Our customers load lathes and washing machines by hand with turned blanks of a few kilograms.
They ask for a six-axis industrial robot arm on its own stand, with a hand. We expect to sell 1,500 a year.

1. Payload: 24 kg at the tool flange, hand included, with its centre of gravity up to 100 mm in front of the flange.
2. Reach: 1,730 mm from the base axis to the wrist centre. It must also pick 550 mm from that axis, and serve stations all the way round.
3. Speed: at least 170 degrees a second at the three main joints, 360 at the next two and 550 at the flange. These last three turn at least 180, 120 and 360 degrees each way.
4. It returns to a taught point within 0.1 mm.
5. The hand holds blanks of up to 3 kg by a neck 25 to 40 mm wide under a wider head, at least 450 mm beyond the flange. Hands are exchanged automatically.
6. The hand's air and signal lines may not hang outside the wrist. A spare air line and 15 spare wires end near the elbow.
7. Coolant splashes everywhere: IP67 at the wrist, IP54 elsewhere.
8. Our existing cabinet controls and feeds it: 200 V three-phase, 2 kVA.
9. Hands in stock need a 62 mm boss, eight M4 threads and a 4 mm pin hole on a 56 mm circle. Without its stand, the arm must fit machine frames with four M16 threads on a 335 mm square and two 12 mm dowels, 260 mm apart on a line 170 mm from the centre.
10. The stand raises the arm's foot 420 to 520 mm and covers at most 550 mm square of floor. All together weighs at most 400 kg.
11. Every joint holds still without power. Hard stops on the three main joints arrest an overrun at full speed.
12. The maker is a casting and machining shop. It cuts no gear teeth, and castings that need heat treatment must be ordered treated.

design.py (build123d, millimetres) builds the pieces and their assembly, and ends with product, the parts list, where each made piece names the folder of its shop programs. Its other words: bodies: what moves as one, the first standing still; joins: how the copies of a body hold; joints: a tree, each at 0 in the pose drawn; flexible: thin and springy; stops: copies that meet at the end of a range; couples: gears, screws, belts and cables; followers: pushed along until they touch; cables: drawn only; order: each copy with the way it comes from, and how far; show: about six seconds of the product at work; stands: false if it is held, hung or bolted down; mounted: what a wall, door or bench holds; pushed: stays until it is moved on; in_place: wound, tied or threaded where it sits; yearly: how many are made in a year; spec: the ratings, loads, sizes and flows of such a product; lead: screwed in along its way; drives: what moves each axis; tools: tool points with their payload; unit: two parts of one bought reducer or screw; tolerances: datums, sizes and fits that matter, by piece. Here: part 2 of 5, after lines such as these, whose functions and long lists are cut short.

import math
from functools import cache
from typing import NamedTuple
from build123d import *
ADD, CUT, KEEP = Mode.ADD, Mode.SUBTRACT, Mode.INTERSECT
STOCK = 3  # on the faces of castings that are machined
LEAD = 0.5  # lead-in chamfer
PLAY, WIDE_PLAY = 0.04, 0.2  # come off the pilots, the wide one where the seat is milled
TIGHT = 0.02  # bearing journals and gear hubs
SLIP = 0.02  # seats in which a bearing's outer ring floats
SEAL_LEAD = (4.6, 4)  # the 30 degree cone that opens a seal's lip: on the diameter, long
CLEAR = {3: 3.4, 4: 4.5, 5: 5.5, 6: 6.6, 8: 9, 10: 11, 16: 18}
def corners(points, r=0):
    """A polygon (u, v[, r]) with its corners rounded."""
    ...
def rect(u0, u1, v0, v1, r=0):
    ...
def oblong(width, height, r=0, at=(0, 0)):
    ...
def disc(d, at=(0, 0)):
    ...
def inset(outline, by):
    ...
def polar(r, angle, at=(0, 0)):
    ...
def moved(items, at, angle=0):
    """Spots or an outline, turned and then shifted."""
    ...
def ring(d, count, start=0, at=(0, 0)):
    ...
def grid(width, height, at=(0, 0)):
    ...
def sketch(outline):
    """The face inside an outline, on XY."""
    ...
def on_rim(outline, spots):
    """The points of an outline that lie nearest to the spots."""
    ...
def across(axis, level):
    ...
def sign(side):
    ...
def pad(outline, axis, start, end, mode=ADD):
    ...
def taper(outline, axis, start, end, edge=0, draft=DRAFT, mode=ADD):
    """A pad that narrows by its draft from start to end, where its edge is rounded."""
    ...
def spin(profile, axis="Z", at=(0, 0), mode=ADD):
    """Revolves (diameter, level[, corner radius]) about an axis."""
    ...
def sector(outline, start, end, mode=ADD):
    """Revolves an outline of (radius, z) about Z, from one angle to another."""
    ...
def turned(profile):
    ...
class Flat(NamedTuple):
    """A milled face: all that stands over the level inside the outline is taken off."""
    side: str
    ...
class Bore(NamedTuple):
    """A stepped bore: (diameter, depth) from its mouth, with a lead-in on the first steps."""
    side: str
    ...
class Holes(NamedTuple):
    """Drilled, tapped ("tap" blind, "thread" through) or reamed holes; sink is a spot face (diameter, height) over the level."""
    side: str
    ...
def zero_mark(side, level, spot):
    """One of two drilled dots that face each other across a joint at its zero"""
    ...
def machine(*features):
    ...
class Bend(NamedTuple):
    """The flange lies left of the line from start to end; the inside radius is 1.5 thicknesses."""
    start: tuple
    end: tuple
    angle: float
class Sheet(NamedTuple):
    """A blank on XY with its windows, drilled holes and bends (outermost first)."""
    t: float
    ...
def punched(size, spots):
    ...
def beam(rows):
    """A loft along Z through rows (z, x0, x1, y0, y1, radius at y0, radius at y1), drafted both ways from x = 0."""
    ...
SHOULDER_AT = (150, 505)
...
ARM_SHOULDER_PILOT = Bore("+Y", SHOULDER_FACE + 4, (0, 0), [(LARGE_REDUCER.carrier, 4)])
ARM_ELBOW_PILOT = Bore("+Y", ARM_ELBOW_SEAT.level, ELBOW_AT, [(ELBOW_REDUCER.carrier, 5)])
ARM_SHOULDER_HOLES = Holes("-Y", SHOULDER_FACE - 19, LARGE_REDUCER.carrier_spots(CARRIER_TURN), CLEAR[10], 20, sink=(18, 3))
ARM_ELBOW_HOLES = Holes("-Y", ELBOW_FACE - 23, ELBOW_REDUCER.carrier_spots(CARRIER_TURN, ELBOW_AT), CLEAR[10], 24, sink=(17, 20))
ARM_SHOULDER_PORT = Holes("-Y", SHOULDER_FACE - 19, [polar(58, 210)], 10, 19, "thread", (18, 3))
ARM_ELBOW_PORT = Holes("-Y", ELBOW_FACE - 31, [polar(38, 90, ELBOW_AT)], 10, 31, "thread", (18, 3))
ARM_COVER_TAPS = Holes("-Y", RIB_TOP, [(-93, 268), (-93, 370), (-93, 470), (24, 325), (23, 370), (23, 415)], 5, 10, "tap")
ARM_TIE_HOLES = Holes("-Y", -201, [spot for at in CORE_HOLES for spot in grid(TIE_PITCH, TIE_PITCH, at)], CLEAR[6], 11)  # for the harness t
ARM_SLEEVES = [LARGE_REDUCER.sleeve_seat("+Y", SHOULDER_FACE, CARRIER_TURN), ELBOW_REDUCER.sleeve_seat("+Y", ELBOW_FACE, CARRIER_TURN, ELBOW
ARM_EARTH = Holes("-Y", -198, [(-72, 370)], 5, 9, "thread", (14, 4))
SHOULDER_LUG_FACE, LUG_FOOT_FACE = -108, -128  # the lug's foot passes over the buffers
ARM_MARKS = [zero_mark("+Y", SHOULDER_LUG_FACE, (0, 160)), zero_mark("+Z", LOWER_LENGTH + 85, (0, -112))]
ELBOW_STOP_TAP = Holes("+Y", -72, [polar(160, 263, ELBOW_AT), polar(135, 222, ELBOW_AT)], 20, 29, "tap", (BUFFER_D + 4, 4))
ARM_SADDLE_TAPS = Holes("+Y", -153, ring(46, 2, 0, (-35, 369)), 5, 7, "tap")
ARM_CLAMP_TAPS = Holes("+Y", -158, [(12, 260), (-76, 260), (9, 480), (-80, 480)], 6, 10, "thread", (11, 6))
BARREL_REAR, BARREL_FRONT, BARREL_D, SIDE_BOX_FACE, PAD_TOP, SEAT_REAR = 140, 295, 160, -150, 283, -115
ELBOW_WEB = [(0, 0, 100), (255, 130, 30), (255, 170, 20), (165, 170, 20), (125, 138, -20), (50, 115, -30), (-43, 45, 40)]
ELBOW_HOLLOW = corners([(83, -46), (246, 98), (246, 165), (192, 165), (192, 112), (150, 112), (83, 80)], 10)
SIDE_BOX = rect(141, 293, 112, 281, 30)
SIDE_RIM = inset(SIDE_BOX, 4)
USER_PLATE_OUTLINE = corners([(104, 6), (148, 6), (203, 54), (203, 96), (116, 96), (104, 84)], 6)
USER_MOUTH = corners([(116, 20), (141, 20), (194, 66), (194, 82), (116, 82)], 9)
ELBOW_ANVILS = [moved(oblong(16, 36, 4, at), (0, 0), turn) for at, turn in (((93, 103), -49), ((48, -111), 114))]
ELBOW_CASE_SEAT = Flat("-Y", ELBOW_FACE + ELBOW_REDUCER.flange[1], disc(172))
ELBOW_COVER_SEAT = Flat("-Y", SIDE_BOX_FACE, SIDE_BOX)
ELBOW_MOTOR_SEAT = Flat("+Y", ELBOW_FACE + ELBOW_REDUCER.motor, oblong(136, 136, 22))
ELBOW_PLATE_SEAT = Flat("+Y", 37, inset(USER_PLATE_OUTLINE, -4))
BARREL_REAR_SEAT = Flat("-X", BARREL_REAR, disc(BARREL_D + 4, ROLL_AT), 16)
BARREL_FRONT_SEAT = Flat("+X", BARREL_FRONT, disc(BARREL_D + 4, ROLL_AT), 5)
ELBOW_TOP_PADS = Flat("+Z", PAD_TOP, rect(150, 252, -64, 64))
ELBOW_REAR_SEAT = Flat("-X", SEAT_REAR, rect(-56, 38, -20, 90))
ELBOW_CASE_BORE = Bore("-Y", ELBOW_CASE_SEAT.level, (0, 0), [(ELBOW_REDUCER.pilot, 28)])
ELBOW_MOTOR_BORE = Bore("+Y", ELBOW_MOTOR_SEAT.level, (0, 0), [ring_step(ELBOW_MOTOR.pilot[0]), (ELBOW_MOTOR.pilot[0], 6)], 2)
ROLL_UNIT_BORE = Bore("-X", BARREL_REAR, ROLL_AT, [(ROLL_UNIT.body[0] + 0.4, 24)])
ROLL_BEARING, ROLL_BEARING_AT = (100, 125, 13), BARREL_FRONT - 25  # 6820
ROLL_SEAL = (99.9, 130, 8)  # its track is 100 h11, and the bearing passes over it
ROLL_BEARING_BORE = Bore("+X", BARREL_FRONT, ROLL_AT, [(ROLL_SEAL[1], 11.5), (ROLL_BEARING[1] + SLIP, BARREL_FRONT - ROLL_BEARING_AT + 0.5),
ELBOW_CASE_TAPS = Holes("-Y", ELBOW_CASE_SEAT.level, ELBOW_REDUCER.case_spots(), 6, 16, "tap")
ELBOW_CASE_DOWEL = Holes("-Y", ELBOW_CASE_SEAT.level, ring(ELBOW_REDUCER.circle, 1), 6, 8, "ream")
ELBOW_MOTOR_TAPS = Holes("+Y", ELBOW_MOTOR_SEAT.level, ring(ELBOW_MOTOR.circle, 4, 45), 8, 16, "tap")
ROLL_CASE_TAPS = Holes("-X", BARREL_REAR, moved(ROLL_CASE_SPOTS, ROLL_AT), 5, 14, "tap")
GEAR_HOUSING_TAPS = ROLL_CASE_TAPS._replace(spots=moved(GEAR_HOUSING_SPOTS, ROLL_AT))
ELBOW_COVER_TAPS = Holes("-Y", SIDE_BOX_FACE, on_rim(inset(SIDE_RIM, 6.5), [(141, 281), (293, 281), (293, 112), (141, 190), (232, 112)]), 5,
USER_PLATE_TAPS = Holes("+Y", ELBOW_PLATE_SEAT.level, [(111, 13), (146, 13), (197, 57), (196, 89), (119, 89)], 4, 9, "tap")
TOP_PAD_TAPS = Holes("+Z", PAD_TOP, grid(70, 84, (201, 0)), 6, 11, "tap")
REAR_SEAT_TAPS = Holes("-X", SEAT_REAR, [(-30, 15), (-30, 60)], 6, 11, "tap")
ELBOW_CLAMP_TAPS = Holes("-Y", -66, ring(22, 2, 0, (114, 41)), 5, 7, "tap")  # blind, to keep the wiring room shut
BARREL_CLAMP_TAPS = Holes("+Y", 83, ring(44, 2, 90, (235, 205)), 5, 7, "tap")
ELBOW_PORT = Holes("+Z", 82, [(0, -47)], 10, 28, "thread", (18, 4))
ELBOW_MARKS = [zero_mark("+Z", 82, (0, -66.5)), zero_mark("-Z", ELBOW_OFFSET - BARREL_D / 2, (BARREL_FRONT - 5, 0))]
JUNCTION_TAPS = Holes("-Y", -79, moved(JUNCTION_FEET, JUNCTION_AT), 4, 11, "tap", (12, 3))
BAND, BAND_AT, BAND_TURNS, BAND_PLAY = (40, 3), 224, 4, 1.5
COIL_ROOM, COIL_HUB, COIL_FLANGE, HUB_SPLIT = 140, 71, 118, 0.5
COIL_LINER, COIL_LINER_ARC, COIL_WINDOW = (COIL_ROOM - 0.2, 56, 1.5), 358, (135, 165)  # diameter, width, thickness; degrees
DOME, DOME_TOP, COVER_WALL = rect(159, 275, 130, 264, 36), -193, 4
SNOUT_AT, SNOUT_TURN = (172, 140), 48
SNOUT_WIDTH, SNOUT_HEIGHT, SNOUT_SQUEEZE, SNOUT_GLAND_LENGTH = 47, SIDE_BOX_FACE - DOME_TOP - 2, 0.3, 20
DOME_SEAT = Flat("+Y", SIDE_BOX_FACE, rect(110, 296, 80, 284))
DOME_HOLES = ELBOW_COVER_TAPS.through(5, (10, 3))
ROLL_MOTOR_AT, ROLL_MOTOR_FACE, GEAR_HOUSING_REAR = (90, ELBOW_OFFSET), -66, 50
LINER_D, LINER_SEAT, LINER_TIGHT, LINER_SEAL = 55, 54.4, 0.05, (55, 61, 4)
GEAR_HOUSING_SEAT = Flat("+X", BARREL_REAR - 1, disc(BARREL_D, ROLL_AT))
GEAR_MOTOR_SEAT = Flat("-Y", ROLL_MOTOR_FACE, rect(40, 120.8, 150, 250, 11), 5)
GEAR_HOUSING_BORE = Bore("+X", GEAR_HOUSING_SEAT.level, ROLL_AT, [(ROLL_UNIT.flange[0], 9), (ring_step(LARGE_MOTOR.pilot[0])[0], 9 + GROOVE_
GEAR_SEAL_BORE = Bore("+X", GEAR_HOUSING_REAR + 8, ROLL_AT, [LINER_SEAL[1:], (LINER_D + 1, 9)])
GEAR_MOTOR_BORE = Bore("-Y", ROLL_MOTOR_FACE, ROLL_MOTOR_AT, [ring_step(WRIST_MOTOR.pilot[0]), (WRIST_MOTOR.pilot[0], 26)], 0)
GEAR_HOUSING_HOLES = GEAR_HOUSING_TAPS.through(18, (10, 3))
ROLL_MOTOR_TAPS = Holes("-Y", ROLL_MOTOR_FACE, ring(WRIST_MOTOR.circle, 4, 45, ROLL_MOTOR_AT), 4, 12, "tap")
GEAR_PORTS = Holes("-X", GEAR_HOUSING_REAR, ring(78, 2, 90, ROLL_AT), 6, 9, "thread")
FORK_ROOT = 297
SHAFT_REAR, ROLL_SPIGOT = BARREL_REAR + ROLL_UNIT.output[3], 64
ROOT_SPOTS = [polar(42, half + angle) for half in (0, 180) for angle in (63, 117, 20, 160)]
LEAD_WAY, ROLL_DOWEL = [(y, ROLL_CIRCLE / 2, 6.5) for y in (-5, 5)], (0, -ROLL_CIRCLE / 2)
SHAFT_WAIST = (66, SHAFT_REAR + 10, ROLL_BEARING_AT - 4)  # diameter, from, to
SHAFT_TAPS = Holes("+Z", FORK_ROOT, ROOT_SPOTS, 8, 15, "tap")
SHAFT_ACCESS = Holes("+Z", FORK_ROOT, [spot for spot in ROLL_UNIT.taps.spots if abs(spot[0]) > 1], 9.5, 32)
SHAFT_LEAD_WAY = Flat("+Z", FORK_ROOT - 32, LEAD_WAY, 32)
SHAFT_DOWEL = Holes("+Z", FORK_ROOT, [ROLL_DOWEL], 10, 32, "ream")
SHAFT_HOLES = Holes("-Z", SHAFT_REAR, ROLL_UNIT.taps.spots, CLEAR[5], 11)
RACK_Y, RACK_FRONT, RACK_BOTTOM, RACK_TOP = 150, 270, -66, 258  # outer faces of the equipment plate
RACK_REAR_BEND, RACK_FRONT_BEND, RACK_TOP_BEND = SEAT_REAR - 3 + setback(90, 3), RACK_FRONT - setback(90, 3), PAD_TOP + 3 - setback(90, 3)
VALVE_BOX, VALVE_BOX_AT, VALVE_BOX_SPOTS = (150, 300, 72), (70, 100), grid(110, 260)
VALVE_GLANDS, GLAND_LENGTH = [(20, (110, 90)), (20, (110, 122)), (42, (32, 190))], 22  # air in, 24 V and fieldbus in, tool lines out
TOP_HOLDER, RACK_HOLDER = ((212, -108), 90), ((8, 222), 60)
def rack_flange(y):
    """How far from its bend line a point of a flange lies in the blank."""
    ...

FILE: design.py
EQUIPMENT_PLATE = Sheet(
    3, corners([(RACK_REAR_BEND - rack_flange(-45), RACK_BOTTOM), (RACK_FRONT_BEND + rack_flange(120), RACK_BOTTOM), (RACK_FRONT_BEND + rack_flange(120), 230),
                (250, 230), (250, RACK_TOP_BEND + rack_flange(-142)), (152, RACK_TOP_BEND + rack_flange(-142)), (152, RACK_TOP), (RACK_REAR_BEND - rack_flange(-45), RACK_TOP)], 5),
    [*punched(6, [(x, RACK_TOP_BEND + rack_flange(y)) for x, y in TOP_PAD_TAPS.spots] + [(RACK_REAR_BEND - rack_flange(y), z) for y, z in REAR_SEAT_TAPS.spots]),
     *punched(5, [(RACK_REAR_BEND - rack_flange(y), z) for y, z in moved(VALVE_BOX_SPOTS, VALVE_BOX_AT)]),
     *(disc(d + 4, (RACK_REAR_BEND - rack_flange(y), z)) for d, (y, z) in VALVE_GLANDS)],
    [Holes("+Z", 3, [(x, RACK_TOP_BEND + rack_flange(y)) for x, y in moved(HOLDER_SPOTS, *TOP_HOLDER)] + moved(HOLDER_SPOTS, *RACK_HOLDER), CLINCH_HOLE, 3)],
    [Bend((RACK_FRONT_BEND, 230), (RACK_FRONT_BEND, RACK_BOTTOM), 90), Bend((152, RACK_TOP_BEND), (250, RACK_TOP_BEND), 90),
     Bend((RACK_REAR_BEND, RACK_BOTTOM), (RACK_REAR_BEND, RACK_TOP), 90)])

# ---------------------------------------------------------------- upper arm

FORK = [(799, 0, 58), (500, -31, 150), (357, 94, 25), (317, 67, 16), (321, 0, 20), (372, 12, 30), (485, -190, -198)]
FORK_NEAR, FORK_FAR, NEAR_FACE, FAR_FACE, NEAR_FLOOR, FAR_FLOOR = -86, 96, -77, 82, -70, 72
FORK_GAP, CHEEK_BOSS, TUNNEL_TOP, ROOT_LAND = 65.5, 60, 27, 315
ROOT_SILL = ROOT_LAND + 10  # the top two root screws seat here, so that the hatch has a land behind its window too
CHEEK_TRACK, CHEEK_STOCK = (136, 208), 2  # the cheeks are faced on their bosses, and between these diameters, where the wrist's head passes
CHEEK_RUN_OUT = rect(680, 720, -FORK_GAP, FORK_GAP, 10)
BELT_ROOM = inset(FORK, 11)
MOTOR_ROOM = corners([(312, 33), (562, 33), (562, 102), (515, 113, 100), (350, 113, 15), (312, 80)], 6)
BELT_PITCH, BELT_WIDTH, PULLEY_TEETH, BEND_BELT, FLANGE_BELT, MOTOR_RISE = 5, 9, 28, 800, 930, 73  # HTD 5M
MOTOR_TEETH = {BEND_BELT: PULLEY_TEETH, FLANGE_BELT: 20}
GROOVE_D, GROOVE_SINK, BELT_BACK, BELT_TOOTH = 3.2, 0.6, 1.6, 2.06
TIP_ROUND, GROOVE_MOUTH = 0.48, 4.2  # the HTD 5M tip radius, and the width across a groove at which it runs out
PULLEY_FLANGE, PULLEY_SHAFT, PULLEY_KEY, KEY_FLOOR, KEY_ENDS = 49, 12, 4, 3.5, (2.5, 6.5)


def tip_d(teeth):
    return round(teeth * BELT_PITCH / math.pi - 1.14, 1)


def set_tap(teeth):
    """In a motor pulley's hub, which stays under the belt grooves."""
    return Holes("+Y", min(14, tip_d(teeth) // 2 - 2.5), [(0, 3)], 3, 8, "thread")


def span(belt):
    straight = (belt - (PULLEY_TEETH + MOTOR_TEETH[belt]) * BELT_PITCH / 2) / 2
    return straight - (tip_d(PULLEY_TEETH) - tip_d(MOTOR_TEETH[belt])) ** 2 / (8 * straight)


def heading(belt):
    return 180 - math.degrees(math.asin(MOTOR_RISE / span(belt)))


BEND_MOTOR_AT, FLANGE_MOTOR_AT = (polar(span(belt), heading(belt), WRIST_AT) for belt in (BEND_BELT, FLANGE_BELT))
PLATE_SLOTS = grid(82, 40)
MOTOR_PLATE = Sheet(4, oblong(98, 62, 6), [disc(WRIST_MOTOR.pilot[0] + 0.3), *([(u - 2, v, 2.25), (u + 2, v, 2.25)] for u, v in PLATE_SLOTS)],
                    [Holes("+Z", 4, ring(WRIST_MOTOR.circle, 4, 45), 4, 4, "thread")])
NEAR_SEAT, FAR_SEAT = Flat("-Y", NEAR_FACE, inset(FORK, -3)), Flat("+Y", FAR_FACE, inset(FORK, -3))
FLANGE_MOTOR_SEAT = Flat("-Y", -60, oblong(104, 66, 8, FLANGE_MOTOR_AT), 18)
BEND_MOTOR_SEAT = Flat("+Y", 70, oblong(104, 66, 8, BEND_MOTOR_AT), 13)
ROOT_SEAT = Flat("-X", FORK_ROOT, disc(158), 5)
ROOT_SCREW_SEAT = Flat("+X", ROOT_LAND, rect(-48, 48, -50, TUNNEL_TOP), 2)
# A hatch in the tunnel's roof leads to the top root screws and the leads; two plugged holes let a straight 300 mm hexagon bit in
ROOT_HATCH_SEAT = Flat("-Z", TUNNEL_TOP + 1, rect(ROOT_LAND, 392, -57.8, 57.8, 10.2), 4)
ROOT_WINDOW = Flat("-Z", 47, rect(ROOT_SILL, 378, -38, 38, 10.2), 19)
ROOT_HATCH_TAPS = Holes("-Z", ROOT_HATCH_SEAT.level, grid(54, 92, (356, 0)), 4, 6, "thread")
ROOT_HATCH = Sheet(2, inset(ROOT_HATCH_SEAT.outline, 0.4), punched(4, ROOT_HATCH_TAPS.spots))
ROOT_ACCESS = Holes("+X", 569, ROOT_SPOTS[:2], 10, 16, "thread")
FORK_MARKS = [zero_mark("-Z", -76, (FORK_ROOT + 6, 0)), zero_mark("+X", 857.5, (-71, 0))]
TRUNNION_BORE = Bore("-Y", NEAR_FACE, WRIST_AT, [(CHEEK_FLANGE + 1, 9), (CHEEK_BORE, 19)], 2)
BEND_UNIT_BORE = Bore("+Y", FAR_FACE, WRIST_AT, [(CHEEK_FLANGE + 1, 14), (CHEEK_BORE, 24)], 2)
ROOT_BORE = Bore("-X", FORK_ROOT, (0, 0), [(ROLL_SPIGOT, 5), (PASSAGE, 21)], 2)
# The ring of screws is turned to the flange belt, and leaves a gap for each of its runs.
TRUNNION_TURN = round(heading(FLANGE_BELT))
TRUNNION_SPOTS = [spot for k, spot in enumerate(ring(CHEEK_CIRCLE, 12, TRUNNION_TURN)) if k not in (1, 11)]
TRUNNION_TAPS = Holes("-Y", -68, moved(TRUNNION_SPOTS, WRIST_AT), 4, 9 + CHEEK_STOCK, "thread")
BEND_UNIT_TAPS = Holes("+Y", 68, ring(CHEEK_CIRCLE, 12, 0, WRIST_AT), 4, 9 + CHEEK_STOCK, "thread")
COVER_SPOTS = on_rim(inset(FORK, 6), [(335, 100), (432, 113), (530, 108), (610, 92), (690, 73), (755, 60), (850, 5), (841, -32), (745, -40), (655, -20), (563, 3), (473, 14), (385, -12), (305, 20)])
NEAR_TAPS, FAR_TAPS = Holes("-Y", NEAR_FACE, COVER_SPOTS, 4, 7.5, "tap"), Holes("+Y", FAR_FACE, COVER_SPOTS, 4, 8.5, "tap")
FLANGE_PLATE_TAPS = Holes("-Y", FLANGE_MOTOR_SEAT.level, moved(PLATE_SLOTS, FLANGE_MOTOR_AT), 4, 8, "thread")
BEND_PLATE_TAPS = Holes("+Y", BEND_MOTOR_SEAT.level, moved(PLATE_SLOTS, BEND_MOTOR_AT), 4, 8, "thread")
CREST_TAPS = Holes("+Z", 94, [(627, -60), (627, 66)], 6, 10, "tap", (16, 5))
ROOT_HOLES = Holes("-X", FORK_ROOT, SHAFT_TAPS.spots, CLEAR[8], ROOT_SILL + 1 - FORK_ROOT)
ROOT_LEAD_WAY = Flat("-X", ROOT_SILL + 1, LEAD_WAY, ROOT_HOLES.depth)
ROOT_DOWEL = Holes("-X", FORK_ROOT, [ROLL_DOWEL], 10 - TIGHT, 12, "ream")
NEAR_COVER_SEAT, FAR_COVER_SEAT = Flat("+Y", NEAR_FACE - GASKET, inset(FORK, -3)), Flat("-Y", FAR_FACE + GASKET, inset(FORK, -3))
NEAR_COVER_HOLES, FAR_COVER_HOLES = NEAR_TAPS.through(4, (8, 6)), FAR_TAPS.through(9, (8, 6))
COVER_GASKET = Sheet(GASKET_SHEET, FORK, [BELT_ROOM, *punched(4, COVER_SPOTS)])

# ---------------------------------------------------------------- wrist

HEAD, HEAD_FRONT, CAP_FRONT, EAR_FACE, EAR_GAP = oblong(128, 128, 54), 86, 94, 59, 26
LUG_SPOTS, LUG_D, HEAD_PARTING = ring(138, 4, 45), 16, 62
EAR_SEAL, EAR_BEARING, PINION_BEARING, FLANGE_SEAL, END_CAP = (CHEEK_BORE, 94, 4), (70, 85, 7), (15, 28, 7), (100, 110, 4), 42  # 6714, 6902
TRUNNION_TIP, TRUNNION_LENGTH, TRUNNION_FLANGE, FLANGE_UNIT_AT = -43.5, 25.5, 2.5, 74
# On the mitre pinion, from its teeth: seal, the shim that sets the mesh, bearing, spacer, bearing, pulley
PINION_SEAL, PINION_SHIM, PINION_SPACER = (18, PINION_BEARING[1], 4), 0.5, 6.5
PINION_SEATS = (TRUNNION_LENGTH - 2 * PINION_BEARING[2] - PINION_SPACER, TRUNNION_LENGTH - PINION_BEARING[2])
HEAD_SEAT = Flat("+X", HEAD_FRONT, oblong(140, 140))
NEAR_EAR, FAR_EAR = Flat("-Y", -EAR_FACE, [(0, 0, 57), (-10, 0, 57)], 7), Flat("+Y", EAR_FACE, [(0, 0, 57), (-10, 0, 57)], 7)
# The head's flanks are milled: to 128 where they pass the cheeks' faced tracks, and to 125 where they pass cast metal.
HEAD_FLANKS = [Flat(side, sign(side) * 64, rect(55, 102, -36, 36, 11), 1) for side in ("-Y", "+Y")]
NECK_FLANKS = [Flat(side, sign(side) * 62.5, rect(30, 70, -42, 42, 11), 3) for side in ("-Y", "+Y")]
HEAD_BORE = Bore("+X", HEAD_FRONT, (0, 0), [(123, HEAD_FRONT - FLANGE_UNIT_AT), (FLANGE_UNIT.body[0], 37), (85, 55), (LINER_SEAL[1], 59), (LINER_D + 1, 66)], 2)
# The bend reducer locates the wrist sideways; the ear bearing's outer ring floats.
NEAR_EAR_BORE = Bore("-Y", -EAR_FACE, (0, 0), [(EAR_SEAL[1], EAR_SEAL[2]), (CHEEK_BORE + 2, 7.5), (EAR_BEARING[1] + SLIP, 16), (84, 27.5), (END_CAP, 34)], 3)
FAR_EAR_BORE = Bore("+Y", EAR_FACE, (0, 0), [(EAR_SEAL[1], EAR_SEAL[2]), (CHEEK_BORE + 2, 14), (BEND_UNIT.output[1], 20)], 3)
EAR_SCREW_SEAT = Flat("-Y", 31.5, disc(END_CAP - 0.5), 7)
EAR_HOLES = Holes("+Y", 39, BEND_UNIT.taps.spots, CLEAR[6], 14)
EAR_PINS = Holes("+Y", EAR_HOLES.level, BEND_PINS.spots, 5, 6, "ream")  # two dowels carry the bend's torque
WRIST_MARK, CAP_MARK, FLANGE_MARK = zero_mark("-Y", NECK_FLANKS[0].level, (66, 0)), zero_mark("+X", CAP_FRONT, (0, 60.5)), zero_mark("+Z", FLANGE_OFFSET - 5, (0, 47))
FLANGE_UNIT_TAPS = Holes("+X", FLANGE_UNIT_AT, FLANGE_UNIT.holes[0].spots, 4, 11.5, "tap")
CAP_TAPS = Holes("+X", HEAD_FRONT, LUG_SPOTS, 4, 10, "tap")
WRIST_PORTS = [Holes(side, sign(side) * 54, [(36, 0)], 6, 12, "thread") for side in ("+Z", "-Z")]
CAP_HOLES = CAP_TAPS.through(3.5, (8, 5))  # screwed from the front, where a driver reaches
CAP_BORE = Bore("+X", CAP_FRONT, (0, 0), [(FLANGE_SEAL[1], FLANGE_SEAL[2]), (104, 11)])
TRUNNION_HOLES = Holes("+Z", TRUNNION_TIP - TRUNNION_TAPS.level + TRUNNION_FLANGE, TRUNNION_SPOTS, CLEAR[4], TRUNNION_FLANGE)
JACKING_TAPS = TRUNNION_HOLES._replace(spots=ring(CHEEK_CIRCLE, 2, TRUNNION_TURN - 75), d=4, kind="thread")
TOOL_CIRCLE, TOOL_BOSS = 56, 62
TOOL_TAPS = Holes("+Z", FLANGE_OFFSET, ring(TOOL_CIRCLE, 8, 22.5), 4, 8, "tap")
TOOL_PIN = Holes("+Z", FLANGE_OFFSET, [(0, TOOL_CIRCLE / 2)], 4, 6, "ream")
LINER_SET_TAP = Holes("+Y", FLANGE_UNIT.output[0] / 2, [(0, HEAD_FRONT - 3.2)], 3, 6.5, "thread")  # locks the wrist liner
FLANGE_HOLES = Holes("+Z", HEAD_FRONT + 4.5, FLANGE_UNIT.taps.spots, CLEAR[4], 5, sink=(8, 5))

# ---------------------------------------------------------------- gripper, with levels from the wrist centre

CHANGER_AT, STEM_AT, FRAME_AT, HAND_AT, CROSS_PLATE, CHANGER_CIRCLE = 175, 245, 300, 508, 8, 78
ROD_D, ROD_LENGTH, ROD_SPOTS = 16, HAND_AT - FRAME_AT - 2 * CROSS_PLATE, [(0, -48), (0, 48), (0, 0)]
ADAPTER_TAPS = Holes("+Z", CHANGER_AT, ring(CHANGER_CIRCLE, 4), 6, 14, "tap")
ADAPTER_HOLES = Holes("-Z", FLANGE_OFFSET, TOOL_TAPS.spots, CLEAR[4], 11)
ADAPTER_PIN = TOOL_PIN._replace(side="-Z", depth=4.2)
ADAPTER_WAY = Holes("-Y", -46, [(0, 138)], 16, 15)  # passes the signal cable with its plug
CHANGER_TAPS = Holes("+Z", STEM_AT, ring(CHANGER_CIRCLE, 4, 45), 6, 14, "tap")
STEM_FLANGE_HOLES = Holes("-Z", STEM_AT, CHANGER_TAPS.spots, CLEAR[6], 11)
STEM_HOLES = Holes("-Z", FRAME_AT - 32, ring(30, 2, 90), CLEAR[6], 33, sink=(11, 24))
ROD_TAPS = [Holes("-Z", 0, [(0, 0)], 8, 15, "tap"), Holes("+Z", ROD_LENGTH, [(0, 0)], 8, 15, "tap")]
HAND_TAPS = Holes("-Z", 0, grid(20, 44), 6, 14, "tap")
CROSS = Sheet(CROSS_PLATE, [(0, -48, 13), (0, 0, 26), (0, 48, 13), (0, 0.01, 26)], [*punched(8, ROD_SPOTS)],
              [Holes("+Z", CROSS_PLATE, HAND_TAPS.spots, CLEAR[6], CROSS_PLATE), Holes("+Z", CROSS_PLATE, STEM_HOLES.spots, 6, CROSS_PLATE, "thread")])
JAW_AT, JAW_STROKE, JAW_PINION, JAW_SENSORS = 32, 12, 6, [(-7, 20), (7, 20)]
JAW_TAPS = Holes("+X", -4, [(JAW_AT - 7, 58), (JAW_AT + 7, 58)], 5, 10, "thread")
FINGER = Sheet(8, corners([(18, 50.5), (52, 50.5), (56, 90, 20), (40, 127), (22, 127), (22, 107), (36, 98, 6), (36, 74, 6), (18, 66)], 2), holes=[Holes("+Z", 8, JAW_TAPS.spots, CLEAR[5], 8)])


# ================================================================ castings: the skin as cast, the rooms inside it, then the machining

@cache
def base_skin():
    foot = oblong(FOOT, FOOT, 20)
    with BuildPart() as skin:
        taper(foot, "Z", FOOT_RELIEF, -STOCK)
        taper(disc(356), "Z", -STOCK, FOOT_RELIEF, draft=10, mode=CUT)
        taper(oblong(200, 420, 10), "Z", -STOCK, FOOT_RELIEF, draft=10, mode=CUT)
        taper(foot, "Z", FOOT_RELIEF, FOOT_HEIGHT, 3)
        for turn in (0, -90):
            taper(moved(corners([(170, -75), (EDGE_PAD, -30), (EDGE_PAD, 30), (170, 75)], 5), (0, 0), turn), "Z", FOOT_RELIEF, FOOT_HEIGHT - 1, 2)
        taper(disc(390), "Z", FOOT_RELIEF, DRUM_TOP, 3)
        taper(rect(BOX_REAR - 6, -100, -BOX_WIDTH / 2 - 1, BOX_WIDTH / 2 + 1, 9), "Z", FOOT_RELIEF, BOX_TOP, 4)
        taper(corners([(-160, -141), (-104, -161), (-104, 161), (-160, 141)], 8), "Z", FOOT_HEIGHT - 4, BOX_TOP - 5, 2)  # blends the box into the drum
        taper(inset(TOWER, 2), "Z", BOX_TOP - 30, TOWER_TOP + STOCK)
        taper(corners([(-262, -134), (-186, -134), (-150, -98), (-150, 98), (-186, 134), (-262, 134)], 5), "Z", BOX_TOP - 4, BASE_STOP_SEAT.level + STOCK, 2)  # seat of the swivel's stop
    return skin.part


@cache
def base_room():
    # The well for the cable loop round the column, the connector box and the board's tower
    with BuildPart() as room:
        pad(PANEL_MOUTH, "X", BOX_REAR - 20, -115)
        taper(disc(396), "Z", FOOT_RELIEF, WELL_FLOOR, 3, mode=CUT)
        pad(corners([(-260, 128), (-250, 114, 5), (-150, 114), (-150, 128)]), "Y", -140, 140, CUT)  # rib under the stop's slot
        spin([(0, DRUM_TOP + 10), (362, DRUM_TOP + 10), (366, WELL_FLOOR, 6), (226, WELL_FLOOR, 10), (218, BASE_COLUMN.level + STOCK, 4), (0, BASE_COLUMN.level + STOCK)])
        pad(rect(-303, -269, -54, 114, 6), "Z", 100, TOWER_TOP + 10)
    return room.part


@cache
def base_vault():
    return turned([(0, 0), (200, 0), (190, BASE_CARRIER_HOLES.level - 2, 10), (0, BASE_CARRIER_HOLES.level - 2)])


def make_base():
    with BuildPart() as base:
        add(base_skin())
        add([base_room(), base_vault()], mode=CUT)
        machine(BASE_SOLE, BASE_COLUMN, BASE_LID_SEAT, BASE_PANEL_SEAT, BASE_PILOT, WELL_SEAL_BORE, BASE_STOP_SEAT, BASE_STOP_SLOT)
        machine(BASE_CARRIER_HOLES, FOOT_HOLES, FOOT_DOWEL_HOLES, FOOT_DOWEL_SLOT, BASE_DRAINS, PANEL_TAPS, LID_TAPS, WELL_TAPS, CHAIN_HOLES)
        machine(BASE_SLEEVE, BASE_PORT, GREASE_WAY, GUIDE_TAPS, BASE_EARTH, BASE_MARK)
    return base.part


def make_drive_casing():
    # Closes a large reducer and carries its motor
    r, pilot = LARGE_REDUCER, LARGE_MOTOR.pilot[0]
    rim, joint, roof, (step, deep) = r.outside - WIDE_PLAY, r.flange[1], r.motor - CASING_WALL, ring_step(pilot)
    with BuildPart() as casing:
        spin([(r.pilot + 2, joint), (rim, joint), (rim, CASING_SEAT - 1), (rim - 2, CASING_SEAT), (CASING_NECK, CASING_SEAT), (CASING_NECK, r.motor - 1),
              (CASING_NECK - 2, r.motor), (step, r.motor), (step, r.motor - deep), (pilot + 0.6, r.motor - deep), (pilot, r.motor - deep - 0.3),
              (pilot, roof), (162, roof), (162, r.length + 2), (r.pilot, r.length + 2), (r.pilot, joint + 2)])
        machine(CASING_TAPS, CASING_PORTS, CASING_HOLES, KEEPER_TAPS, CASING_DOWEL)
    return casing.part


def clamp_seat(taps, height=6):
    """An oval boss for a cable clamp."""
    taper([(*spot, 9) for spot in taps.spots], "Y", taps.level - sign(taps.side) * height, taps.level, 1.5, 5)


def flare(wall=0):
    """The cone that rounds the turret's breast."""
    spin([(0, 250), (338 - 2 * wall, 250), (830 - 2 * wall, 660), (0, 660)], mode=KEEP)


@cache
def turret_upright():
    with BuildPart() as hollow:
        pad(inset(UPRIGHT, 12), "Y", -86, 150)
        flare(14)
        pad(corners([(-120, 240), (104, 240), (104, 400, 40), (60, 520, 60), (130, 680), (-120, 680)]), "Y", -86, 150)
    with BuildPart() as upright:
        pad(UPRIGHT, "Y", RING_FACE + 2, 140)
        fillet(upright.faces().sort_by(Axis.Y)[0].edges(), 6)
        pad(inset(UPRIGHT_SLOPE, -1), "X", -100, 300, KEEP)
        flare()
        add(hollow.part, mode=CUT)
        # The ring's back edge is rounded so far that the swivel motor lifts out past it.
        spin([(0, RING_FACE - STOCK), (RING_D - 14, RING_FACE - STOCK), (RING_D - 14, -98), (RING_D - 4, -96), (RING_D - 4, RING_BACK, 18), (0, RING_BACK)], "Y", SHOULDER_AT)
        taper(oblong(76, 62, 8, (SHOULDER_AT[0], -69)), "Z", 615, BLOCK_TOP, 4, 3)  # block for the zero mark and the lifting sling
        for spot in SHOULDER_STOP_TAPS.spots:
            pad(disc(BUFFER_D - 1, spot), "Y", RING_FACE - 2, RING_FACE + SHOULDER_STOP_TAPS.depth)
        clamp_seat(TURRET_CLAMP_TAPS)
        taper(moved(oblong(26, 26, 3, (175, 0)), SHOULDER_AT, 233), "Y", RING_FACE + 4, RING_FACE, 1, 5)
    return upright.part


@cache
def turret_skin():
    with BuildPart() as skin:
        taper(disc(458), "Z", DISC_BOTTOM, DISC_TOP, 5)
        taper(disc(386), "Z", DISC_TOP, 226, 18)
        taper(disc(20, polar(213, 150)), "Z", DISC_TOP - 1, DISC_TOP + 5, 2, 5)  # boss on the skirt
        taper(DECK, "Z", DISC_TOP, DECK_TOP, 8)
        taper(DUCT, "Z", DUCT_BOTTOM, DECK_TOP, 3)
        taper(rect(-6, 122, 230, 284, 6), "Y", 110, SHIPPING_TAPS.level, 2)
        clamp_seat(DUCT_CLAMP_TAPS, 8)
        taper(oblong(64, 40, 12, (0, 248)), "X", 200, 183, 2, 3, CUT)  # blind, to keep the cable well shut
        pad(DUCT_HUMP, "Y", DUCT_SIDE - 2, -110)
        taper(DUCT_LID, "Z", DECK_TOP - 2, LID_LEVEL + STOCK)
        add(turret_upright())
    return skin.part


@cache
def turret_room():
    # The cable duct round the swivel drive's hub, with its openings, and the rough bores of both drives
    rough, neck = LARGE_REDUCER.outside - 2 * STOCK, CASING_NECK + 4
    with BuildPart() as room:
        taper(disc(362), "Z", DISC_BOTTOM - 10, WELL_ROOF, 4)
        taper(inset(DECK, 14), "Z", 200, DECK_TOP - 9, 6)
        taper(corners([(-40, 125), (-166, 125, 30), (-222, 19, 190), (-196, -116, 190), (-112, -238), (117, -238), (117, -70), (-40, -70)], 8), "Z", DUCT_FLOOR, DECK_TOP - 8, 4)
        pad(rect(-172, -100, -45, 45, 20), "Z", 200, 240)
        pad(disc(246), "Z", DISC_BOTTOM - 20, DECK_TOP, CUT)
        pad(DUCT_MOUTH, "Z", 260, DECK_TOP + 12)
        pad(DUCT_DOOR, "Y", DUCT_SIDE - 12, -225)
        pad(disc(HARNESS_GLAND[0], HARNESS_ROOT), "Z", 250, 330)
        spin([(0, DISC_BOTTOM - 10), (rough, DISC_BOTTOM - 10), (rough, SWIVEL_TAPS.level - STOCK), (neck, SWIVEL_TAPS.level - STOCK), (neck, 300, 10), (168, 312), (0, 312)])
        spin([(0, -120), (rough, -120), (rough, SHOULDER_TAPS.level - STOCK), (neck, SHOULDER_TAPS.level - STOCK), (neck, -40), (0, -40)], "Y", SHOULDER_AT)
    return room.part


def make_turret():
    with BuildPart() as turret:
        add(turret_skin())
        add(turret_room(), mode=CUT)
        machine(TURRET_RING, TURRET_DOOR_SEAT, TURRET_LID_SEAT, TURRET_SEAL_TRACK, TURRET_SWIVEL_SEAT, TURRET_SHOULDER_SEAT, DOG_SEAT)
        machine(SWIVEL_TAPS, SHOULDER_TAPS, DUCT_LID_TAPS, DOOR_TAPS, SHOULDER_STOP_TAPS, SKIRT_HOLES, DOG_TAPS, TURRET_CLAMP_TAPS)
        machine(SHIPPING_TAPS, DUCT_HOLDER_TAPS, ROOF_TAPS, ROOF_TROUGH_TAPS, DUCT_CLAMP_TAPS, SLING_TAP, SWIVEL_DOWEL, SHOULDER_DOWEL, TURRET_EARTH, *TURRET_MARKS)
    return turret.part

@cache
def lower_arm_skin():
    with BuildPart() as skin:
        beam(ARM_ROWS)
        spin([(0, -175), (240, -175, 14), (244, -110, 3), (0, -110)], "Y")
        spin([(0, -145), (168, -145, 10), (170, ARM_ELBOW_SEAT.level + STOCK), (0, ARM_ELBOW_SEAT.level + STOCK)], "Y", ELBOW_AT)
        clamp_seat(ARM_SADDLE_TAPS, 9)
        for reach, foot in ((-25, -55), (44, 40)):  # the lug that meets the shoulder's buffers, and the foot that blends it into the arm
            taper(rect(-165, SHOULDER_LUG_FACE, 138, 192, 6), "X", 0, reach, 2)
            taper(corners([(-166, 134), (LUG_FOOT_FACE, 134), (LUG_FOOT_FACE, 188), (-148, 194, 18), (-156, 226), (-166, 226)], 4), "X", 0, foot, 2)
        taper(corners([(10, 552), (-76, 572), (-70, 650), (10, 650)], 16), "Y", -150, -130, 2, 30)  # sloped foot of the elbow's stop
        for spot, root in zip(ELBOW_STOP_TAP.spots, ((-26, 645), (-62, 664))):  # posts of the elbow's buffers, each with its rib
            taper([(*spot, BUFFER_D / 2 + 1), (*root, 10)], "Y", -150, ELBOW_STOP_TAP.level - 1, 2, 2)
            taper(disc(BUFFER_D - 8, spot), "Y", ELBOW_STOP_TAP.level - 2, ELBOW_STOP_TAP.level + STOCK)
    return skin.part


@cache
def lower_arm_channel():
    with BuildPart() as channel:
        pad(ARM_CHANNEL, "Y", -275, -130)
        pad(CHANNEL_FLOOR, "X", -130, 130, KEEP)
        pad(CROSS_RIB, "X", -130, 130, CUT)
    return channel.part


@cache
def lower_arm_room():
    # The box under the harness channel with its two core holes, and the skirt round the shoulder reducer
    with BuildPart() as room:
        beam(ARM_HOLLOW)
        for spot in CORE_HOLES:
            pad(disc(CORE_HOLE_D, spot), "Y", -180, -140)
        spin([(0, ARM_SHOULDER_PILOT.level), (226, ARM_SHOULDER_PILOT.level, 5), (229, -100), (0, -100)], "Y")
    return room.part


def make_lower_arm():
    with BuildPart() as arm:
        add(lower_arm_skin())
        add(lower_arm_channel(), mode=CUT)
        add(lower_arm_room(), mode=CUT)
        machine(ARM_COVER_SEAT, ARM_ELBOW_SEAT, ARM_SHOULDER_PILOT, ARM_ELBOW_PILOT)
        machine(ARM_SHOULDER_HOLES, ARM_ELBOW_HOLES, ARM_SHOULDER_PORT, ARM_ELBOW_PORT, ARM_COVER_TAPS, ARM_TIE_HOLES, ARM_CLAMP_TAPS, ELBOW_STOP_TAP)
        machine(*ARM_SLEEVES, ARM_EARTH, ARM_SADDLE_TAPS, *ARM_MARKS)
    return arm.part


@cache
def elbow_skin():
    seat = corners([(SEAT_REAR - STOCK, -18, 20), (-90, -40), (-20, -40), (-20, 82), (SEAT_REAR - STOCK, 82)], 7)
    with BuildPart() as skin:
        for web, ledge in ((-62, -44), (35, 30)):
            taper(ELBOW_WEB, "Y", 0, web, 7)
            taper(seat, "Y", 0, ledge, 4)
        taper(disc(164), "Y", -50, ELBOW_CASE_SEAT.level - STOCK)
        for anvil in ELBOW_ANVILS:
            taper(anvil, "Y", 0, ELBOW_STOP_TAP.level + 2, 1)
        spin([(0, BARREL_REAR - 4), (BARREL_D, BARREL_REAR - 2), (BARREL_D, BARREL_FRONT + 2), (0, BARREL_FRONT + 4)], "X", ROLL_AT)
        taper(SIDE_BOX, "Y", 0, SIDE_BOX_FACE - STOCK)
        taper(rect(141, 293, 196, 281, 30), "Y", 0, 77, 16)
        taper(rect(275, 291, 152, 254, 5), "Y", 55, 81, 2, 3)  # rib beside the roll joint
        taper(corners([(150, 128), (185, 68), (213, 68), (262, 118), (230, 140)], 14), "Y", -56, -68, 3, 15)  # foot of the side box
        for x in {spot[0] for spot in TOP_PAD_TAPS.spots}:
            with BuildPart():
                for y in (-56, 56):
                    taper(rect(x - 13, x + 13, 262, PAD_TOP + STOCK, 4), "Y", 0, y)
                pad([(x, -44, 10.5), (x + 1, 0, 14), (x, 44, 10.5), (x - 1, 0, 14)], "Z", 250, 300, KEEP)
        taper(USER_PLATE_OUTLINE, "Y", 24, ELBOW_PLATE_SEAT.level + STOCK)
        clamp_seat(ELBOW_CLAMP_TAPS)
        clamp_seat(BARREL_CLAMP_TAPS, 12)
    return skin.part


@cache
def elbow_wells():
    """The reducer's grease chamber, and the motor's recess."""
    mouth, floor = ELBOW_CASE_SEAT.level - STOCK - 1, ELBOW_MOTOR_SEAT.level + STOCK
    with BuildPart() as chamber:
        spin([(0, mouth), (125, mouth), (121, floor - 19, 8), (62, floor - 19, 3), (60, floor), (0, floor)], "Y")
    with BuildPart() as recess:
        taper(corners([(-73, -73), (73, -73), (73, 73), (-105, 73, 10), (-105, -12, 10), (-73, -24, 10)], 28), "Y", 41, floor, 3, 2)
    return [chamber.part, recess.part]


@cache
def elbow_room():
    # The junction box, the chamber in which the wrist's leads wind, and the way down to the user plate
    with BuildPart() as room:
        pad(inset(SIDE_RIM, 13), "Y", SIDE_BOX_FACE - 10, -59)
        pad(disc(BARREL_D + 2, ROLL_AT), "X", BARREL_REAR, BARREL_FRONT, CUT)
        pad(rect(188, 260, 150, 250, 12), "Y", -100, -20)
        spin([(0, 125), (112, 125), (112, 162), (COIL_ROOM, 162, 6), (COIL_ROOM, 264, 6), (112, 264), (112, 310), (0, 310)], "X", ROLL_AT)
        pad(ELBOW_HOLLOW, "Y", -53, 24)
        pad(rect(192, 246, 129, 160, 5), "Y", -76, -45)  # the other lines pass outside the coil's liner
        pad(corners([(46, 77), (86, 30), (110, 60), (90, 88)], 5), "Y", -53, -22)
        pad(corners([(-70, 123), (-31, 123), (-70, 162)], 3), "X", 236, 276)
        pad(USER_MOUTH, "Y", 10, 50)
    return room.part


def make_elbow_housing():
    with BuildPart() as housing:
        add(elbow_skin())
        add([elbow_room(), *elbow_wells()], mode=CUT)
        machine(ELBOW_CASE_SEAT, ELBOW_COVER_SEAT, ELBOW_MOTOR_SEAT, ELBOW_PLATE_SEAT, BARREL_REAR_SEAT, BARREL_FRONT_SEAT, ELBOW_TOP_PADS, ELBOW_REAR_SEAT)
        machine(ELBOW_CASE_BORE, ELBOW_MOTOR_BORE, ROLL_UNIT_BORE, ROLL_BEARING_BORE)
        machine(ELBOW_CASE_TAPS, ELBOW_MOTOR_TAPS, ROLL_CASE_TAPS, GEAR_HOUSING_TAPS, ELBOW_COVER_TAPS, USER_PLATE_TAPS, TOP_PAD_TAPS, REAR_SEAT_TAPS)
        machine(ELBOW_CLAMP_TAPS, BARREL_CLAMP_TAPS, ELBOW_PORT, ELBOW_CASE_DOWEL, JUNCTION_TAPS, *ELBOW_MARKS)
    return housing.part


def elbow_cover_skin():
    rim = SIDE_BOX_FACE + STOCK
    with BuildPart() as skin:
        taper(SIDE_RIM, "Y", rim, SIDE_BOX_FACE - 6, 1.5, 3)
        taper(DOME, "Y", rim, DOME_TOP, 16, 12)
        taper(moved(oblong(92, 56, 22), SNOUT_AT, SNOUT_TURN), "Y", rim, DOME_TOP - 2, 19, 2)
        taper(moved(oblong(60, 90, 3, (-52, 0)), SNOUT_AT, SNOUT_TURN), "Y", DOME_TOP - 4, rim + 1, draft=2, mode=CUT)
    return skin.part


def elbow_cover_room():
    rim = SIDE_BOX_FACE + STOCK
    with BuildPart() as room:
        taper(inset(DOME, COVER_WALL), "Y", rim + 1, DOME_TOP + COVER_WALL, 12, 12)
        taper(moved(oblong(96, SNOUT_WIDTH, 19, (-8, 0)), SNOUT_AT, SNOUT_TURN), "Y", rim + 1, DOME_TOP + 2, 16, 2)
    return room.part


def make_elbow_cover():
    with BuildPart() as cover:
        add(elbow_cover_skin())
        add(elbow_cover_room(), mode=CUT)
        machine(DOME_SEAT, DOME_HOLES)
    return cover.part


def make_snout_gland():
    """Fills the elbow cover's snout, whose screws squeeze it onto the harness; it is slit to go on"""
    half, high = SNOUT_WIDTH / 2 + SNOUT_SQUEEZE, SNOUT_HEIGHT / 2 + SNOUT_SQUEEZE
    with BuildPart() as gland:
        pad(corners([(-half, -high, 0.5), (half, -high, 0.5), (half - 1.5, high, 16), (1.5 - half, high, 16)]), "Z", 0, SNOUT_GLAND_LENGTH)
        pad(disc(UPPER_HARNESS_D), "Z", 0, SNOUT_GLAND_LENGTH, CUT)
    return gland.part


def make_coil_hub():
    """Half a bobbin on the roll shaft's waist, between its front flange and the screw heads, one of which drives it by two ribs"""
    waist, start, end = SHAFT_WAIST
    inner, rim = BAND[0] / 2 + BAND_PLAY, COIL_FLANGE / 2 + 1
    with BuildPart() as hub:
        for s in (1, -1):
            pad(corners([(y, BAND_AT + s * (inner + t)) for y, t in ((0, 0), (rim, 0.6), (rim, 2.4), (0, 3))]), "X", -rim, rim)
        pad(disc(COIL_FLANGE), "Z", start, end, KEEP)
        pad(corners([(-20, 0), (20, 0), (22, COIL_FLANGE), (-22, COIL_FLANGE)]), "Z", BAND_AT, end, CUT)  # the band's folded end leaves here
        pad(disc(COIL_HUB), "Z", BAND_AT - inner - 3.2, end - 0.3)
        for x in (-5.7, 5.7):
            taper(rect(x - 1.1, x + 1.1, start + 0.5, BAND_AT - inner - 1, 0.5), "Y", waist / 2 - 2, ROLL_CIRCLE / 2 + 4, draft=1)
        pad(disc(waist), "Z", start, end, CUT)
        pad(rect(-rim, rim, -rim, HUB_SPLIT), "Z", start, end, CUT)
    return hub.part


def make_coil_liner():
    """A strip that is curled in through the reducer's bore and springs out against the chamber's wall"""
    d, width, t = COIL_LINER
    with BuildPart() as strip:
        sector(rect(d / 2 - t, d / 2, -width / 2, width / 2), 0, COIL_LINER_ARC)
        sector(oblong(4 * t, BAND[0] + 2 * BAND_PLAY, 0, (d / 2, 0)), *COIL_WINDOW, CUT)
    return strip.part


def gear_housing_skin():
    with BuildPart() as skin:
        taper(disc(157, ROLL_AT), "X", GEAR_HOUSING_SEAT.level + STOCK, 121, 3, 2)
        taper(disc(120, ROLL_AT), "X", 121, GEAR_HOUSING_REAR, 12, 2)
        taper(rect(ROLL_MOTOR_FACE - STOCK - 1, -30, ELBOW_OFFSET - 34, ELBOW_OFFSET + 34, 6), "X", 125, GEAR_HOUSING_REAR + 5, 3, 2)
        for angle in (-30, 30):  # ribs
            taper(moved(rect(50, 63, -5, 5, 4), ROLL_AT, angle), "X", 122, GEAR_HOUSING_REAR + 10, 1.5, 2)
    return skin.part


def gear_housing_room():
    floor, mouth = GEAR_SEAL_BORE.level, GEAR_HOUSING_SEAT.level + STOCK + 1
    with BuildPart() as room:
        spin([(0, floor), (100, floor, 6), (106, 133, 3), (135, 133, 2), (136, mouth), (0, mouth)], "X", ROLL_AT)
    return room.part


def make_gear_housing():
    with BuildPart() as housing:
        add(gear_housing_skin())
        add(gear_housing_room(), mode=CUT)
        machine(GEAR_HOUSING_SEAT, GEAR_MOTOR_SEAT, GEAR_HOUSING_BORE, GEAR_SEAL_BORE, GEAR_MOTOR_BORE, GEAR_HOUSING_HOLES, ROLL_MOTOR_TAPS, GEAR_PORTS)
    return housing.part


@cache
def upper_arm_skin():
    with BuildPart() as skin:
        spin([(0, FORK_ROOT - 4), (152, FORK_ROOT - 2), (152, 400), (0, 400)], "X")
        for y in (-90, 90):
            taper(corners([(300, -95), (420, -95), (420, 12)], 4), "Y", y, 0, mode=CUT)
        for face, floor in ((NEAR_FACE - STOCK, NEAR_FLOOR), (FAR_FACE + STOCK, FAR_FLOOR)):
            taper(inset(FORK, -1.7), "Y", 0, face, draft=1.2)
            taper(BELT_ROOM, "Y", face, floor, 2, 3, CUT)
    return skin.part


@cache
def fork_gap():
    """The tunnel for the tool lines under the motors, the arch, and the gap between the cheeks."""
    arch = corners([(-FORK_GAP, -60), (FORK_GAP, -60), (FORK_GAP, 78, 20), (35, 100, 40), (-35, 100, 40), (-FORK_GAP, 78, 20)])
    with BuildPart() as gap:
        pad(rect(-58, 58, -100, TUNNEL_TOP, 3), "X", ROOT_LAND - 2, 580)
        extrude(across("X", ROOT_ACCESS.level) * sketch(arch), 310, dir=(1, 0, -math.tan(math.radians(12))))
        pad(corners([(603, -42, 35), (696, -FORK_GAP, 60), (880, -FORK_GAP), (880, FORK_GAP), (696, FORK_GAP, 60), (603, 42, 35)]), "Z", -90, 130)
        for s in (1, -1):
            boss, track, (inner, outer) = s * (CHEEK_BOSS - CHEEK_STOCK), s * (FORK_GAP - CHEEK_STOCK), CHEEK_TRACK
            spin([(0, boss), (105, boss), (110, s * 70), (0, s * 70)], "Y", WRIST_AT, CUT)
            with BuildPart(mode=CUT):
                spin([(inner + 2, track), (outer - 2, track), (outer, s * 70), (inner, s * 70)], "Y", WRIST_AT)
                pad(inset(FORK, -3), "Y", -70, 70, KEEP)
        pad(corners([(-47.5, -48, 34), (47.5, -48, 34), (47.5, 30), (-47.5, 30)]), "X", ROOT_LAND - 3, ROOT_LAND + 1.5, CUT)
    return gap.part


@cache
def motor_room():
    # Holds motors 5 and 6; each has a window on its belt's side and a hand hole for its plugs on the other
    with BuildPart() as room:
        pad(MOTOR_ROOM, "Y", -63, 62)
        pad(rect(340, 454, 20, 130), "Y", -70, -52, CUT)
        pad(rect(-28, 28, 20, ROOT_WINDOW.level - 1, 4), "X", FORK_ROOT, ROOT_SILL + 1.5, CUT)
        pad(oblong(68, 63, 4, FLANGE_MOTOR_AT), "Y", -90, -40)
        pad(oblong(68, 63, 4, BEND_MOTOR_AT), "Y", 50, 95)
        pad(rect(495, 552, 50, 96, 8), "Y", -90, -40)
        pad(corners([(316, 48), (376, 48), (376, 98), (343, 98), (316, 71)], 5), "Y", 50, 95)
    return room.part


def make_upper_arm():
    with BuildPart() as arm:
        add(upper_arm_skin())
        add([fork_gap(), motor_room()], mode=CUT)
        machine(NEAR_SEAT, FAR_SEAT, FLANGE_MOTOR_SEAT, BEND_MOTOR_SEAT, ROOT_SEAT, ROOT_SCREW_SEAT, TRUNNION_BORE, BEND_UNIT_BORE, ROOT_BORE)
        machine(ROOT_HATCH_SEAT, ROOT_WINDOW, ROOT_HATCH_TAPS, ROOT_ACCESS, *FORK_MARKS)
        pad(disc(CHEEK_TRACK[0], WRIST_AT), "Y", -CHEEK_BOSS, CHEEK_BOSS, CUT)
        spin([(d, s * FORK_GAP) for d, s in zip(CHEEK_TRACK + CHEEK_TRACK[::-1], (1, 1, -1, -1))], "Y", WRIST_AT, CUT)
        pad(CHEEK_RUN_OUT, "Z", -90, 130, CUT)
        machine(TRUNNION_TAPS, BEND_UNIT_TAPS, NEAR_TAPS, FAR_TAPS, FLANGE_PLATE_TAPS, BEND_PLATE_TAPS, ROOT_HOLES, ROOT_LEAD_WAY, ROOT_DOWEL, CREST_TAPS)
    return arm.part


def side_cover_bodies(seat, outside, motor):
    """Skin and room of a belt cover, relieved over both pulleys."""
    inward = sign(seat.side)
    rim = seat.level + inward * STOCK
    with BuildPart() as skin:
        taper(inset(FORK, -0.2), "Y", rim, outside, 2.5, 2)
    with BuildPart() as room:
        taper(BELT_ROOM, "Y", rim + inward, outside + inward * 4.5, 2, 3)
        for spot in (motor, WRIST_AT):
            taper(disc(PULLEY_FLANGE + 9, spot), "Y", outside + inward * 5, outside + inward * 3, draft=45)
    return skin.part, room.part


def side_cover(seat, outside, motor, holes):
    skin, room = side_cover_bodies(seat, outside, motor)
    with BuildPart() as cover:
        add(skin)
        add(room, mode=CUT)
        machine(seat, holes)
    return cover.part


def make_near_cover():
    return side_cover(NEAR_COVER_SEAT, FORK_NEAR, FLANGE_MOTOR_AT, NEAR_COVER_HOLES)


def make_far_cover():
    return side_cover(FAR_COVER_SEAT, FORK_FAR, BEND_MOTOR_AT, FAR_COVER_HOLES)


@cache
def wrist_skin():
    with BuildPart() as skin:
        pad([(0, 0, 52), (HEAD_PARTING, -44, 10), (HEAD_PARTING, 44, 10)], "Y", -64, 64)
        loft([across("X", x) * sketch(inset(oblong(124.5, 150, 48), 0.021 * abs(x - HEAD_PARTING))) for x in (-60, HEAD_PARTING, 75)], ruled=True, mode=KEEP)
        pad(disc(EAR_SEAL[1] + 8), "Y", -EAR_FACE - STOCK, EAR_FACE + STOCK)  # full rims round the ear seals
        for end, edge in ((HEAD_FRONT + STOCK, 0), (42, 14)):
            taper(inset(HEAD, -0.5), "X", HEAD_PARTING, end, edge, 1.2)
            taper(rect(-44, -4, 48, 64, 4), "X", HEAD_PARTING, max(end, 54), min(edge, 2), 1.2)  # flat pad on top of the head
        for spot in LUG_SPOTS:
            spin([(0, HEAD_PARTING - 6), (LUG_D + 0.8, HEAD_PARTING - 6, 4), (LUG_D + 1.2, HEAD_PARTING), (LUG_D - 0.2, HEAD_FRONT + STOCK), (0, HEAD_FRONT + STOCK)], "X", spot)
        pad(corners([(-70, -EAR_GAP - 2), (23, -EAR_GAP, 2), (23, EAR_GAP, 2), (-70, EAR_GAP + 2)]), "Z", -70, 70, CUT)
    return skin.part


def make_wrist_body():
    with BuildPart() as body:
        add(wrist_skin())
        machine(HEAD_SEAT, NEAR_EAR, FAR_EAR, *HEAD_FLANKS, *NECK_FLANKS, HEAD_BORE, NEAR_EAR_BORE, FAR_EAR_BORE, EAR_SCREW_SEAT)
        machine(EAR_HOLES, EAR_PINS, FLANGE_UNIT_TAPS, CAP_TAPS, *WRIST_PORTS, WRIST_MARK)
    return body.part


CAP_OUTLINE = [c for turn in (0, 90, 180, 270) for c in moved([(10, 10, 54), (62, 42.5, -6), (*LUG_SPOTS[0], LUG_D / 2), (42.5, 62, -6), (10, 10, 54)], (0, 0), turn)]
CAP_SPIGOT = 1.5


def make_wrist_cap():
    with BuildPart() as cap:
        pad(CAP_OUTLINE, "X", HEAD_FRONT, CAP_FRONT)
        pad(disc(HEAD_BORE.steps[0][0] - WIDE_PLAY), "X", HEAD_FRONT - CAP_SPIGOT, HEAD_FRONT)
        machine(CAP_BORE, CAP_HOLES, CAP_MARK)
    return cap.part


def make_stop_slider():
    with BuildPart() as slider:
        for width, length, height in (SLIDER_FOOT, SLIDER_NOSE):
            pad(oblong(width, length, 2), "Z", 0, height)
    return slider.part


def make_stop_pad():
    with BuildPart() as block:
        pad(oblong(*STOP_PAD), "Z", 0, STOP_PAD[0])
    return block.part


def make_swivel_dog():
    with BuildPart() as dog:
        pad(oblong(*DOG_SIZE, 2, DOG_AT), "Z", 0, DOG_DROP + DOG_SUNK)
        machine(DOG_HOLES)
    return dog.part


# ================================================================ turned pieces

def keyway(shaft, key, start, end):
    """DIN 6885 keyway of a hub, toward +x."""
    pad(rect(0, key_top(shaft, key) + 0.2, -key / 2, key / 2), "Z", start, end, CUT)


def key_top(shaft, key):
    return round(shaft / 2 + 0.4 * key, 1)


def seal_lead(track, level, way, stock=0):
    """The cone from a shaft's end up to a seal's track, and on into the stock that is left there for grinding."""
    less, length = SEAL_LEAD
    return [(track - less, level), (track + stock, level + way * length * (1 + stock / less))]


def make_roll_shaft(stock=0):
    journal, seat, pilot, spigot = ROLL_BEARING[0] + TIGHT + stock, ROLL_BEARING_AT, ROLL_UNIT.output[0] - PLAY, ROLL_SPIGOT - PLAY
    rear, front, track, (waist, start, end) = SHAFT_REAR - 3, FORK_ROOT + 4, ROLL_SEAL[0], SHAFT_WAIST
    with BuildPart() as shaft:
        spin([(LINER_D + 2, rear), (pilot - 1, rear), (pilot + stock, rear + LEAD + stock / 2), (pilot + stock, SHAFT_REAR), (96, SHAFT_REAR), (96, start), (waist, start),
              (waist, end), (106, end), (106, seat), (journal, seat), (journal, seat + ROLL_BEARING[2]), (track + stock, seat + ROLL_BEARING[2] + LEAD),
              *seal_lead(track, FORK_ROOT, -1, stock)[::-1], (spigot + stock, FORK_ROOT),
              (spigot + stock, front - LEAD - stock / 2), (spigot - 1, front), (LINER_SEAT + 1, front),
              (LINER_SEAT - stock, front - 1 - stock), (LINER_SEAT - stock, front - 32 + stock), (LINER_D + 2, front - 35)])
        machine(SHAFT_TAPS, SHAFT_ACCESS, SHAFT_LEAD_WAY, SHAFT_DOWEL, SHAFT_HOLES)
    return shaft.part


ROLL_LINER, WRIST_LINER = (GEAR_HOUSING_REAR, FORK_ROOT + 4, 33), (22, FLANGE_OFFSET - 12, 9)  # from, to, pressed length
LINER_TRACK = 14


def liner(start, end, seat, stock=0):
    """A steel tube whose free end is the hard track of a lip seal; stock is left on track and seat for grinding, and the tapers run on into it."""
    track, fit, body = LINER_D + stock, LINER_SEAT + LINER_TIGHT + stock, LINER_D - 0.2
    with BuildPart() as sleeve:
        spin([(PASSAGE + 2, start), (LINER_D - 1.4, start), (track, start + 2 + stock / 0.7), (track, start + LINER_TRACK - stock / 0.2), (body, start + LINER_TRACK + 1),
              (body, end - seat - 1), (fit, end - seat - stock / 0.35), (fit, end - 1 - stock / 0.6), (fit - stock - 0.6, end), (PASSAGE, end), (PASSAGE, start + 2)])
    return sleeve.part


def make_roll_liner():
    return liner(*ROLL_LINER)


def make_wrist_liner():
    return liner(*WRIST_LINER)


def make_trunnion(stock=0):
    journal, pilot, seat, shoulder = EAR_BEARING[0] + TIGHT, CHEEK_BORE - PLAY, PINION_BEARING[1] - TIGHT, EAR_BEARING[2]
    top, mouth, outer, well = TRUNNION_HOLES.level, TRUNNION_LENGTH, PINION_SEATS[1], PULLEY_FLANGE + 5
    with BuildPart() as trunnion:
        spin([(seat + 1, 0), (journal - 1, 0), (journal + stock, LEAD + stock / 2), (journal + stock, shoulder), (74, shoulder), (76, shoulder + 0.3),
              *seal_lead(pilot, shoulder + 0.3, 1, stock), (pilot + stock, top - TRUNNION_FLANGE), (CHEEK_FLANGE, top - TRUNNION_FLANGE), (CHEEK_FLANGE, top), (well, top), (well, mouth),
              (seat + 1, mouth), (seat - stock, mouth - LEAD - stock / 2), (seat - stock, outer), (25, outer), (25, outer - PINION_SPACER),
              (seat - stock, outer - PINION_SPACER), (seat - stock, LEAD + stock / 2)])
        machine(TRUNNION_HOLES, JACKING_TAPS)
    return trunnion.part


def make_pinion_spacer():
    """As long as the trunnion's shoulder: the pulley screw clamps the inner rings through it, and not through the balls."""
    return make_ring(PINION_BEARING[0] + 0.1, 19, PINION_SPACER)

def make_tool_flange(stock=0):
    pilot, back, face, track = FLANGE_UNIT.output[0] - PLAY, HEAD_FRONT - 7, FLANGE_OFFSET - 5, FLANGE_SEAL[0]
    with BuildPart() as flange:
        spin([(LINER_SEAT + 1, back), (pilot - 1, back), (pilot + stock, back + LEAD + stock / 2), (pilot + stock, HEAD_FRONT), *seal_lead(track, HEAD_FRONT, 1, stock),
              (track + stock, face - LEAD - stock / 2), (track - 1, face),
              (TOOL_BOSS - PLAY + stock, face), (TOOL_BOSS - PLAY + stock, FLANGE_OFFSET - 0.3 - stock / 2), (TOOL_BOSS - 0.6, FLANGE_OFFSET), (PASSAGE, FLANGE_OFFSET),
              (PASSAGE, WRIST_LINER[1]), (LINER_SEAT - stock, WRIST_LINER[1]), (LINER_SEAT - stock, back + 1 + stock)])
        machine(TOOL_TAPS, TOOL_PIN, FLANGE_HOLES, LINER_SET_TAP, FLANGE_MARK)
    return flange.part


def belt_groove(teeth):
    """The groove on +x, from the middle of one tooth over its rounded tip, the root and the next tip to the middle of that tooth."""
    tip = tip_d(teeth) / 2
    rounds = [(math.sqrt((tip - TIP_ROUND) ** 2 - (GROOVE_MOUTH / 2) ** 2), s * GROOVE_MOUTH / 2, -TIP_ROUND) for s in (1, -1)]
    ends = [(*polar(tip + 0.05, s * 180 / teeth), 0) for s in (1, -1)]
    return [ends[0], rounds[0], (tip - GROOVE_SINK, 0, GROOVE_D / 2), rounds[1], ends[1], (tip + 2, 0, 0)]


def belt_grooves(teeth, start, end):
    groove = sketch(belt_groove(teeth))
    extrude([Pos(0, 0, start) * Rot(0, 0, 360 * k / teeth) * groove for k in range(teeth)], end - start, dir=(0, 0, 1), mode=CUT)
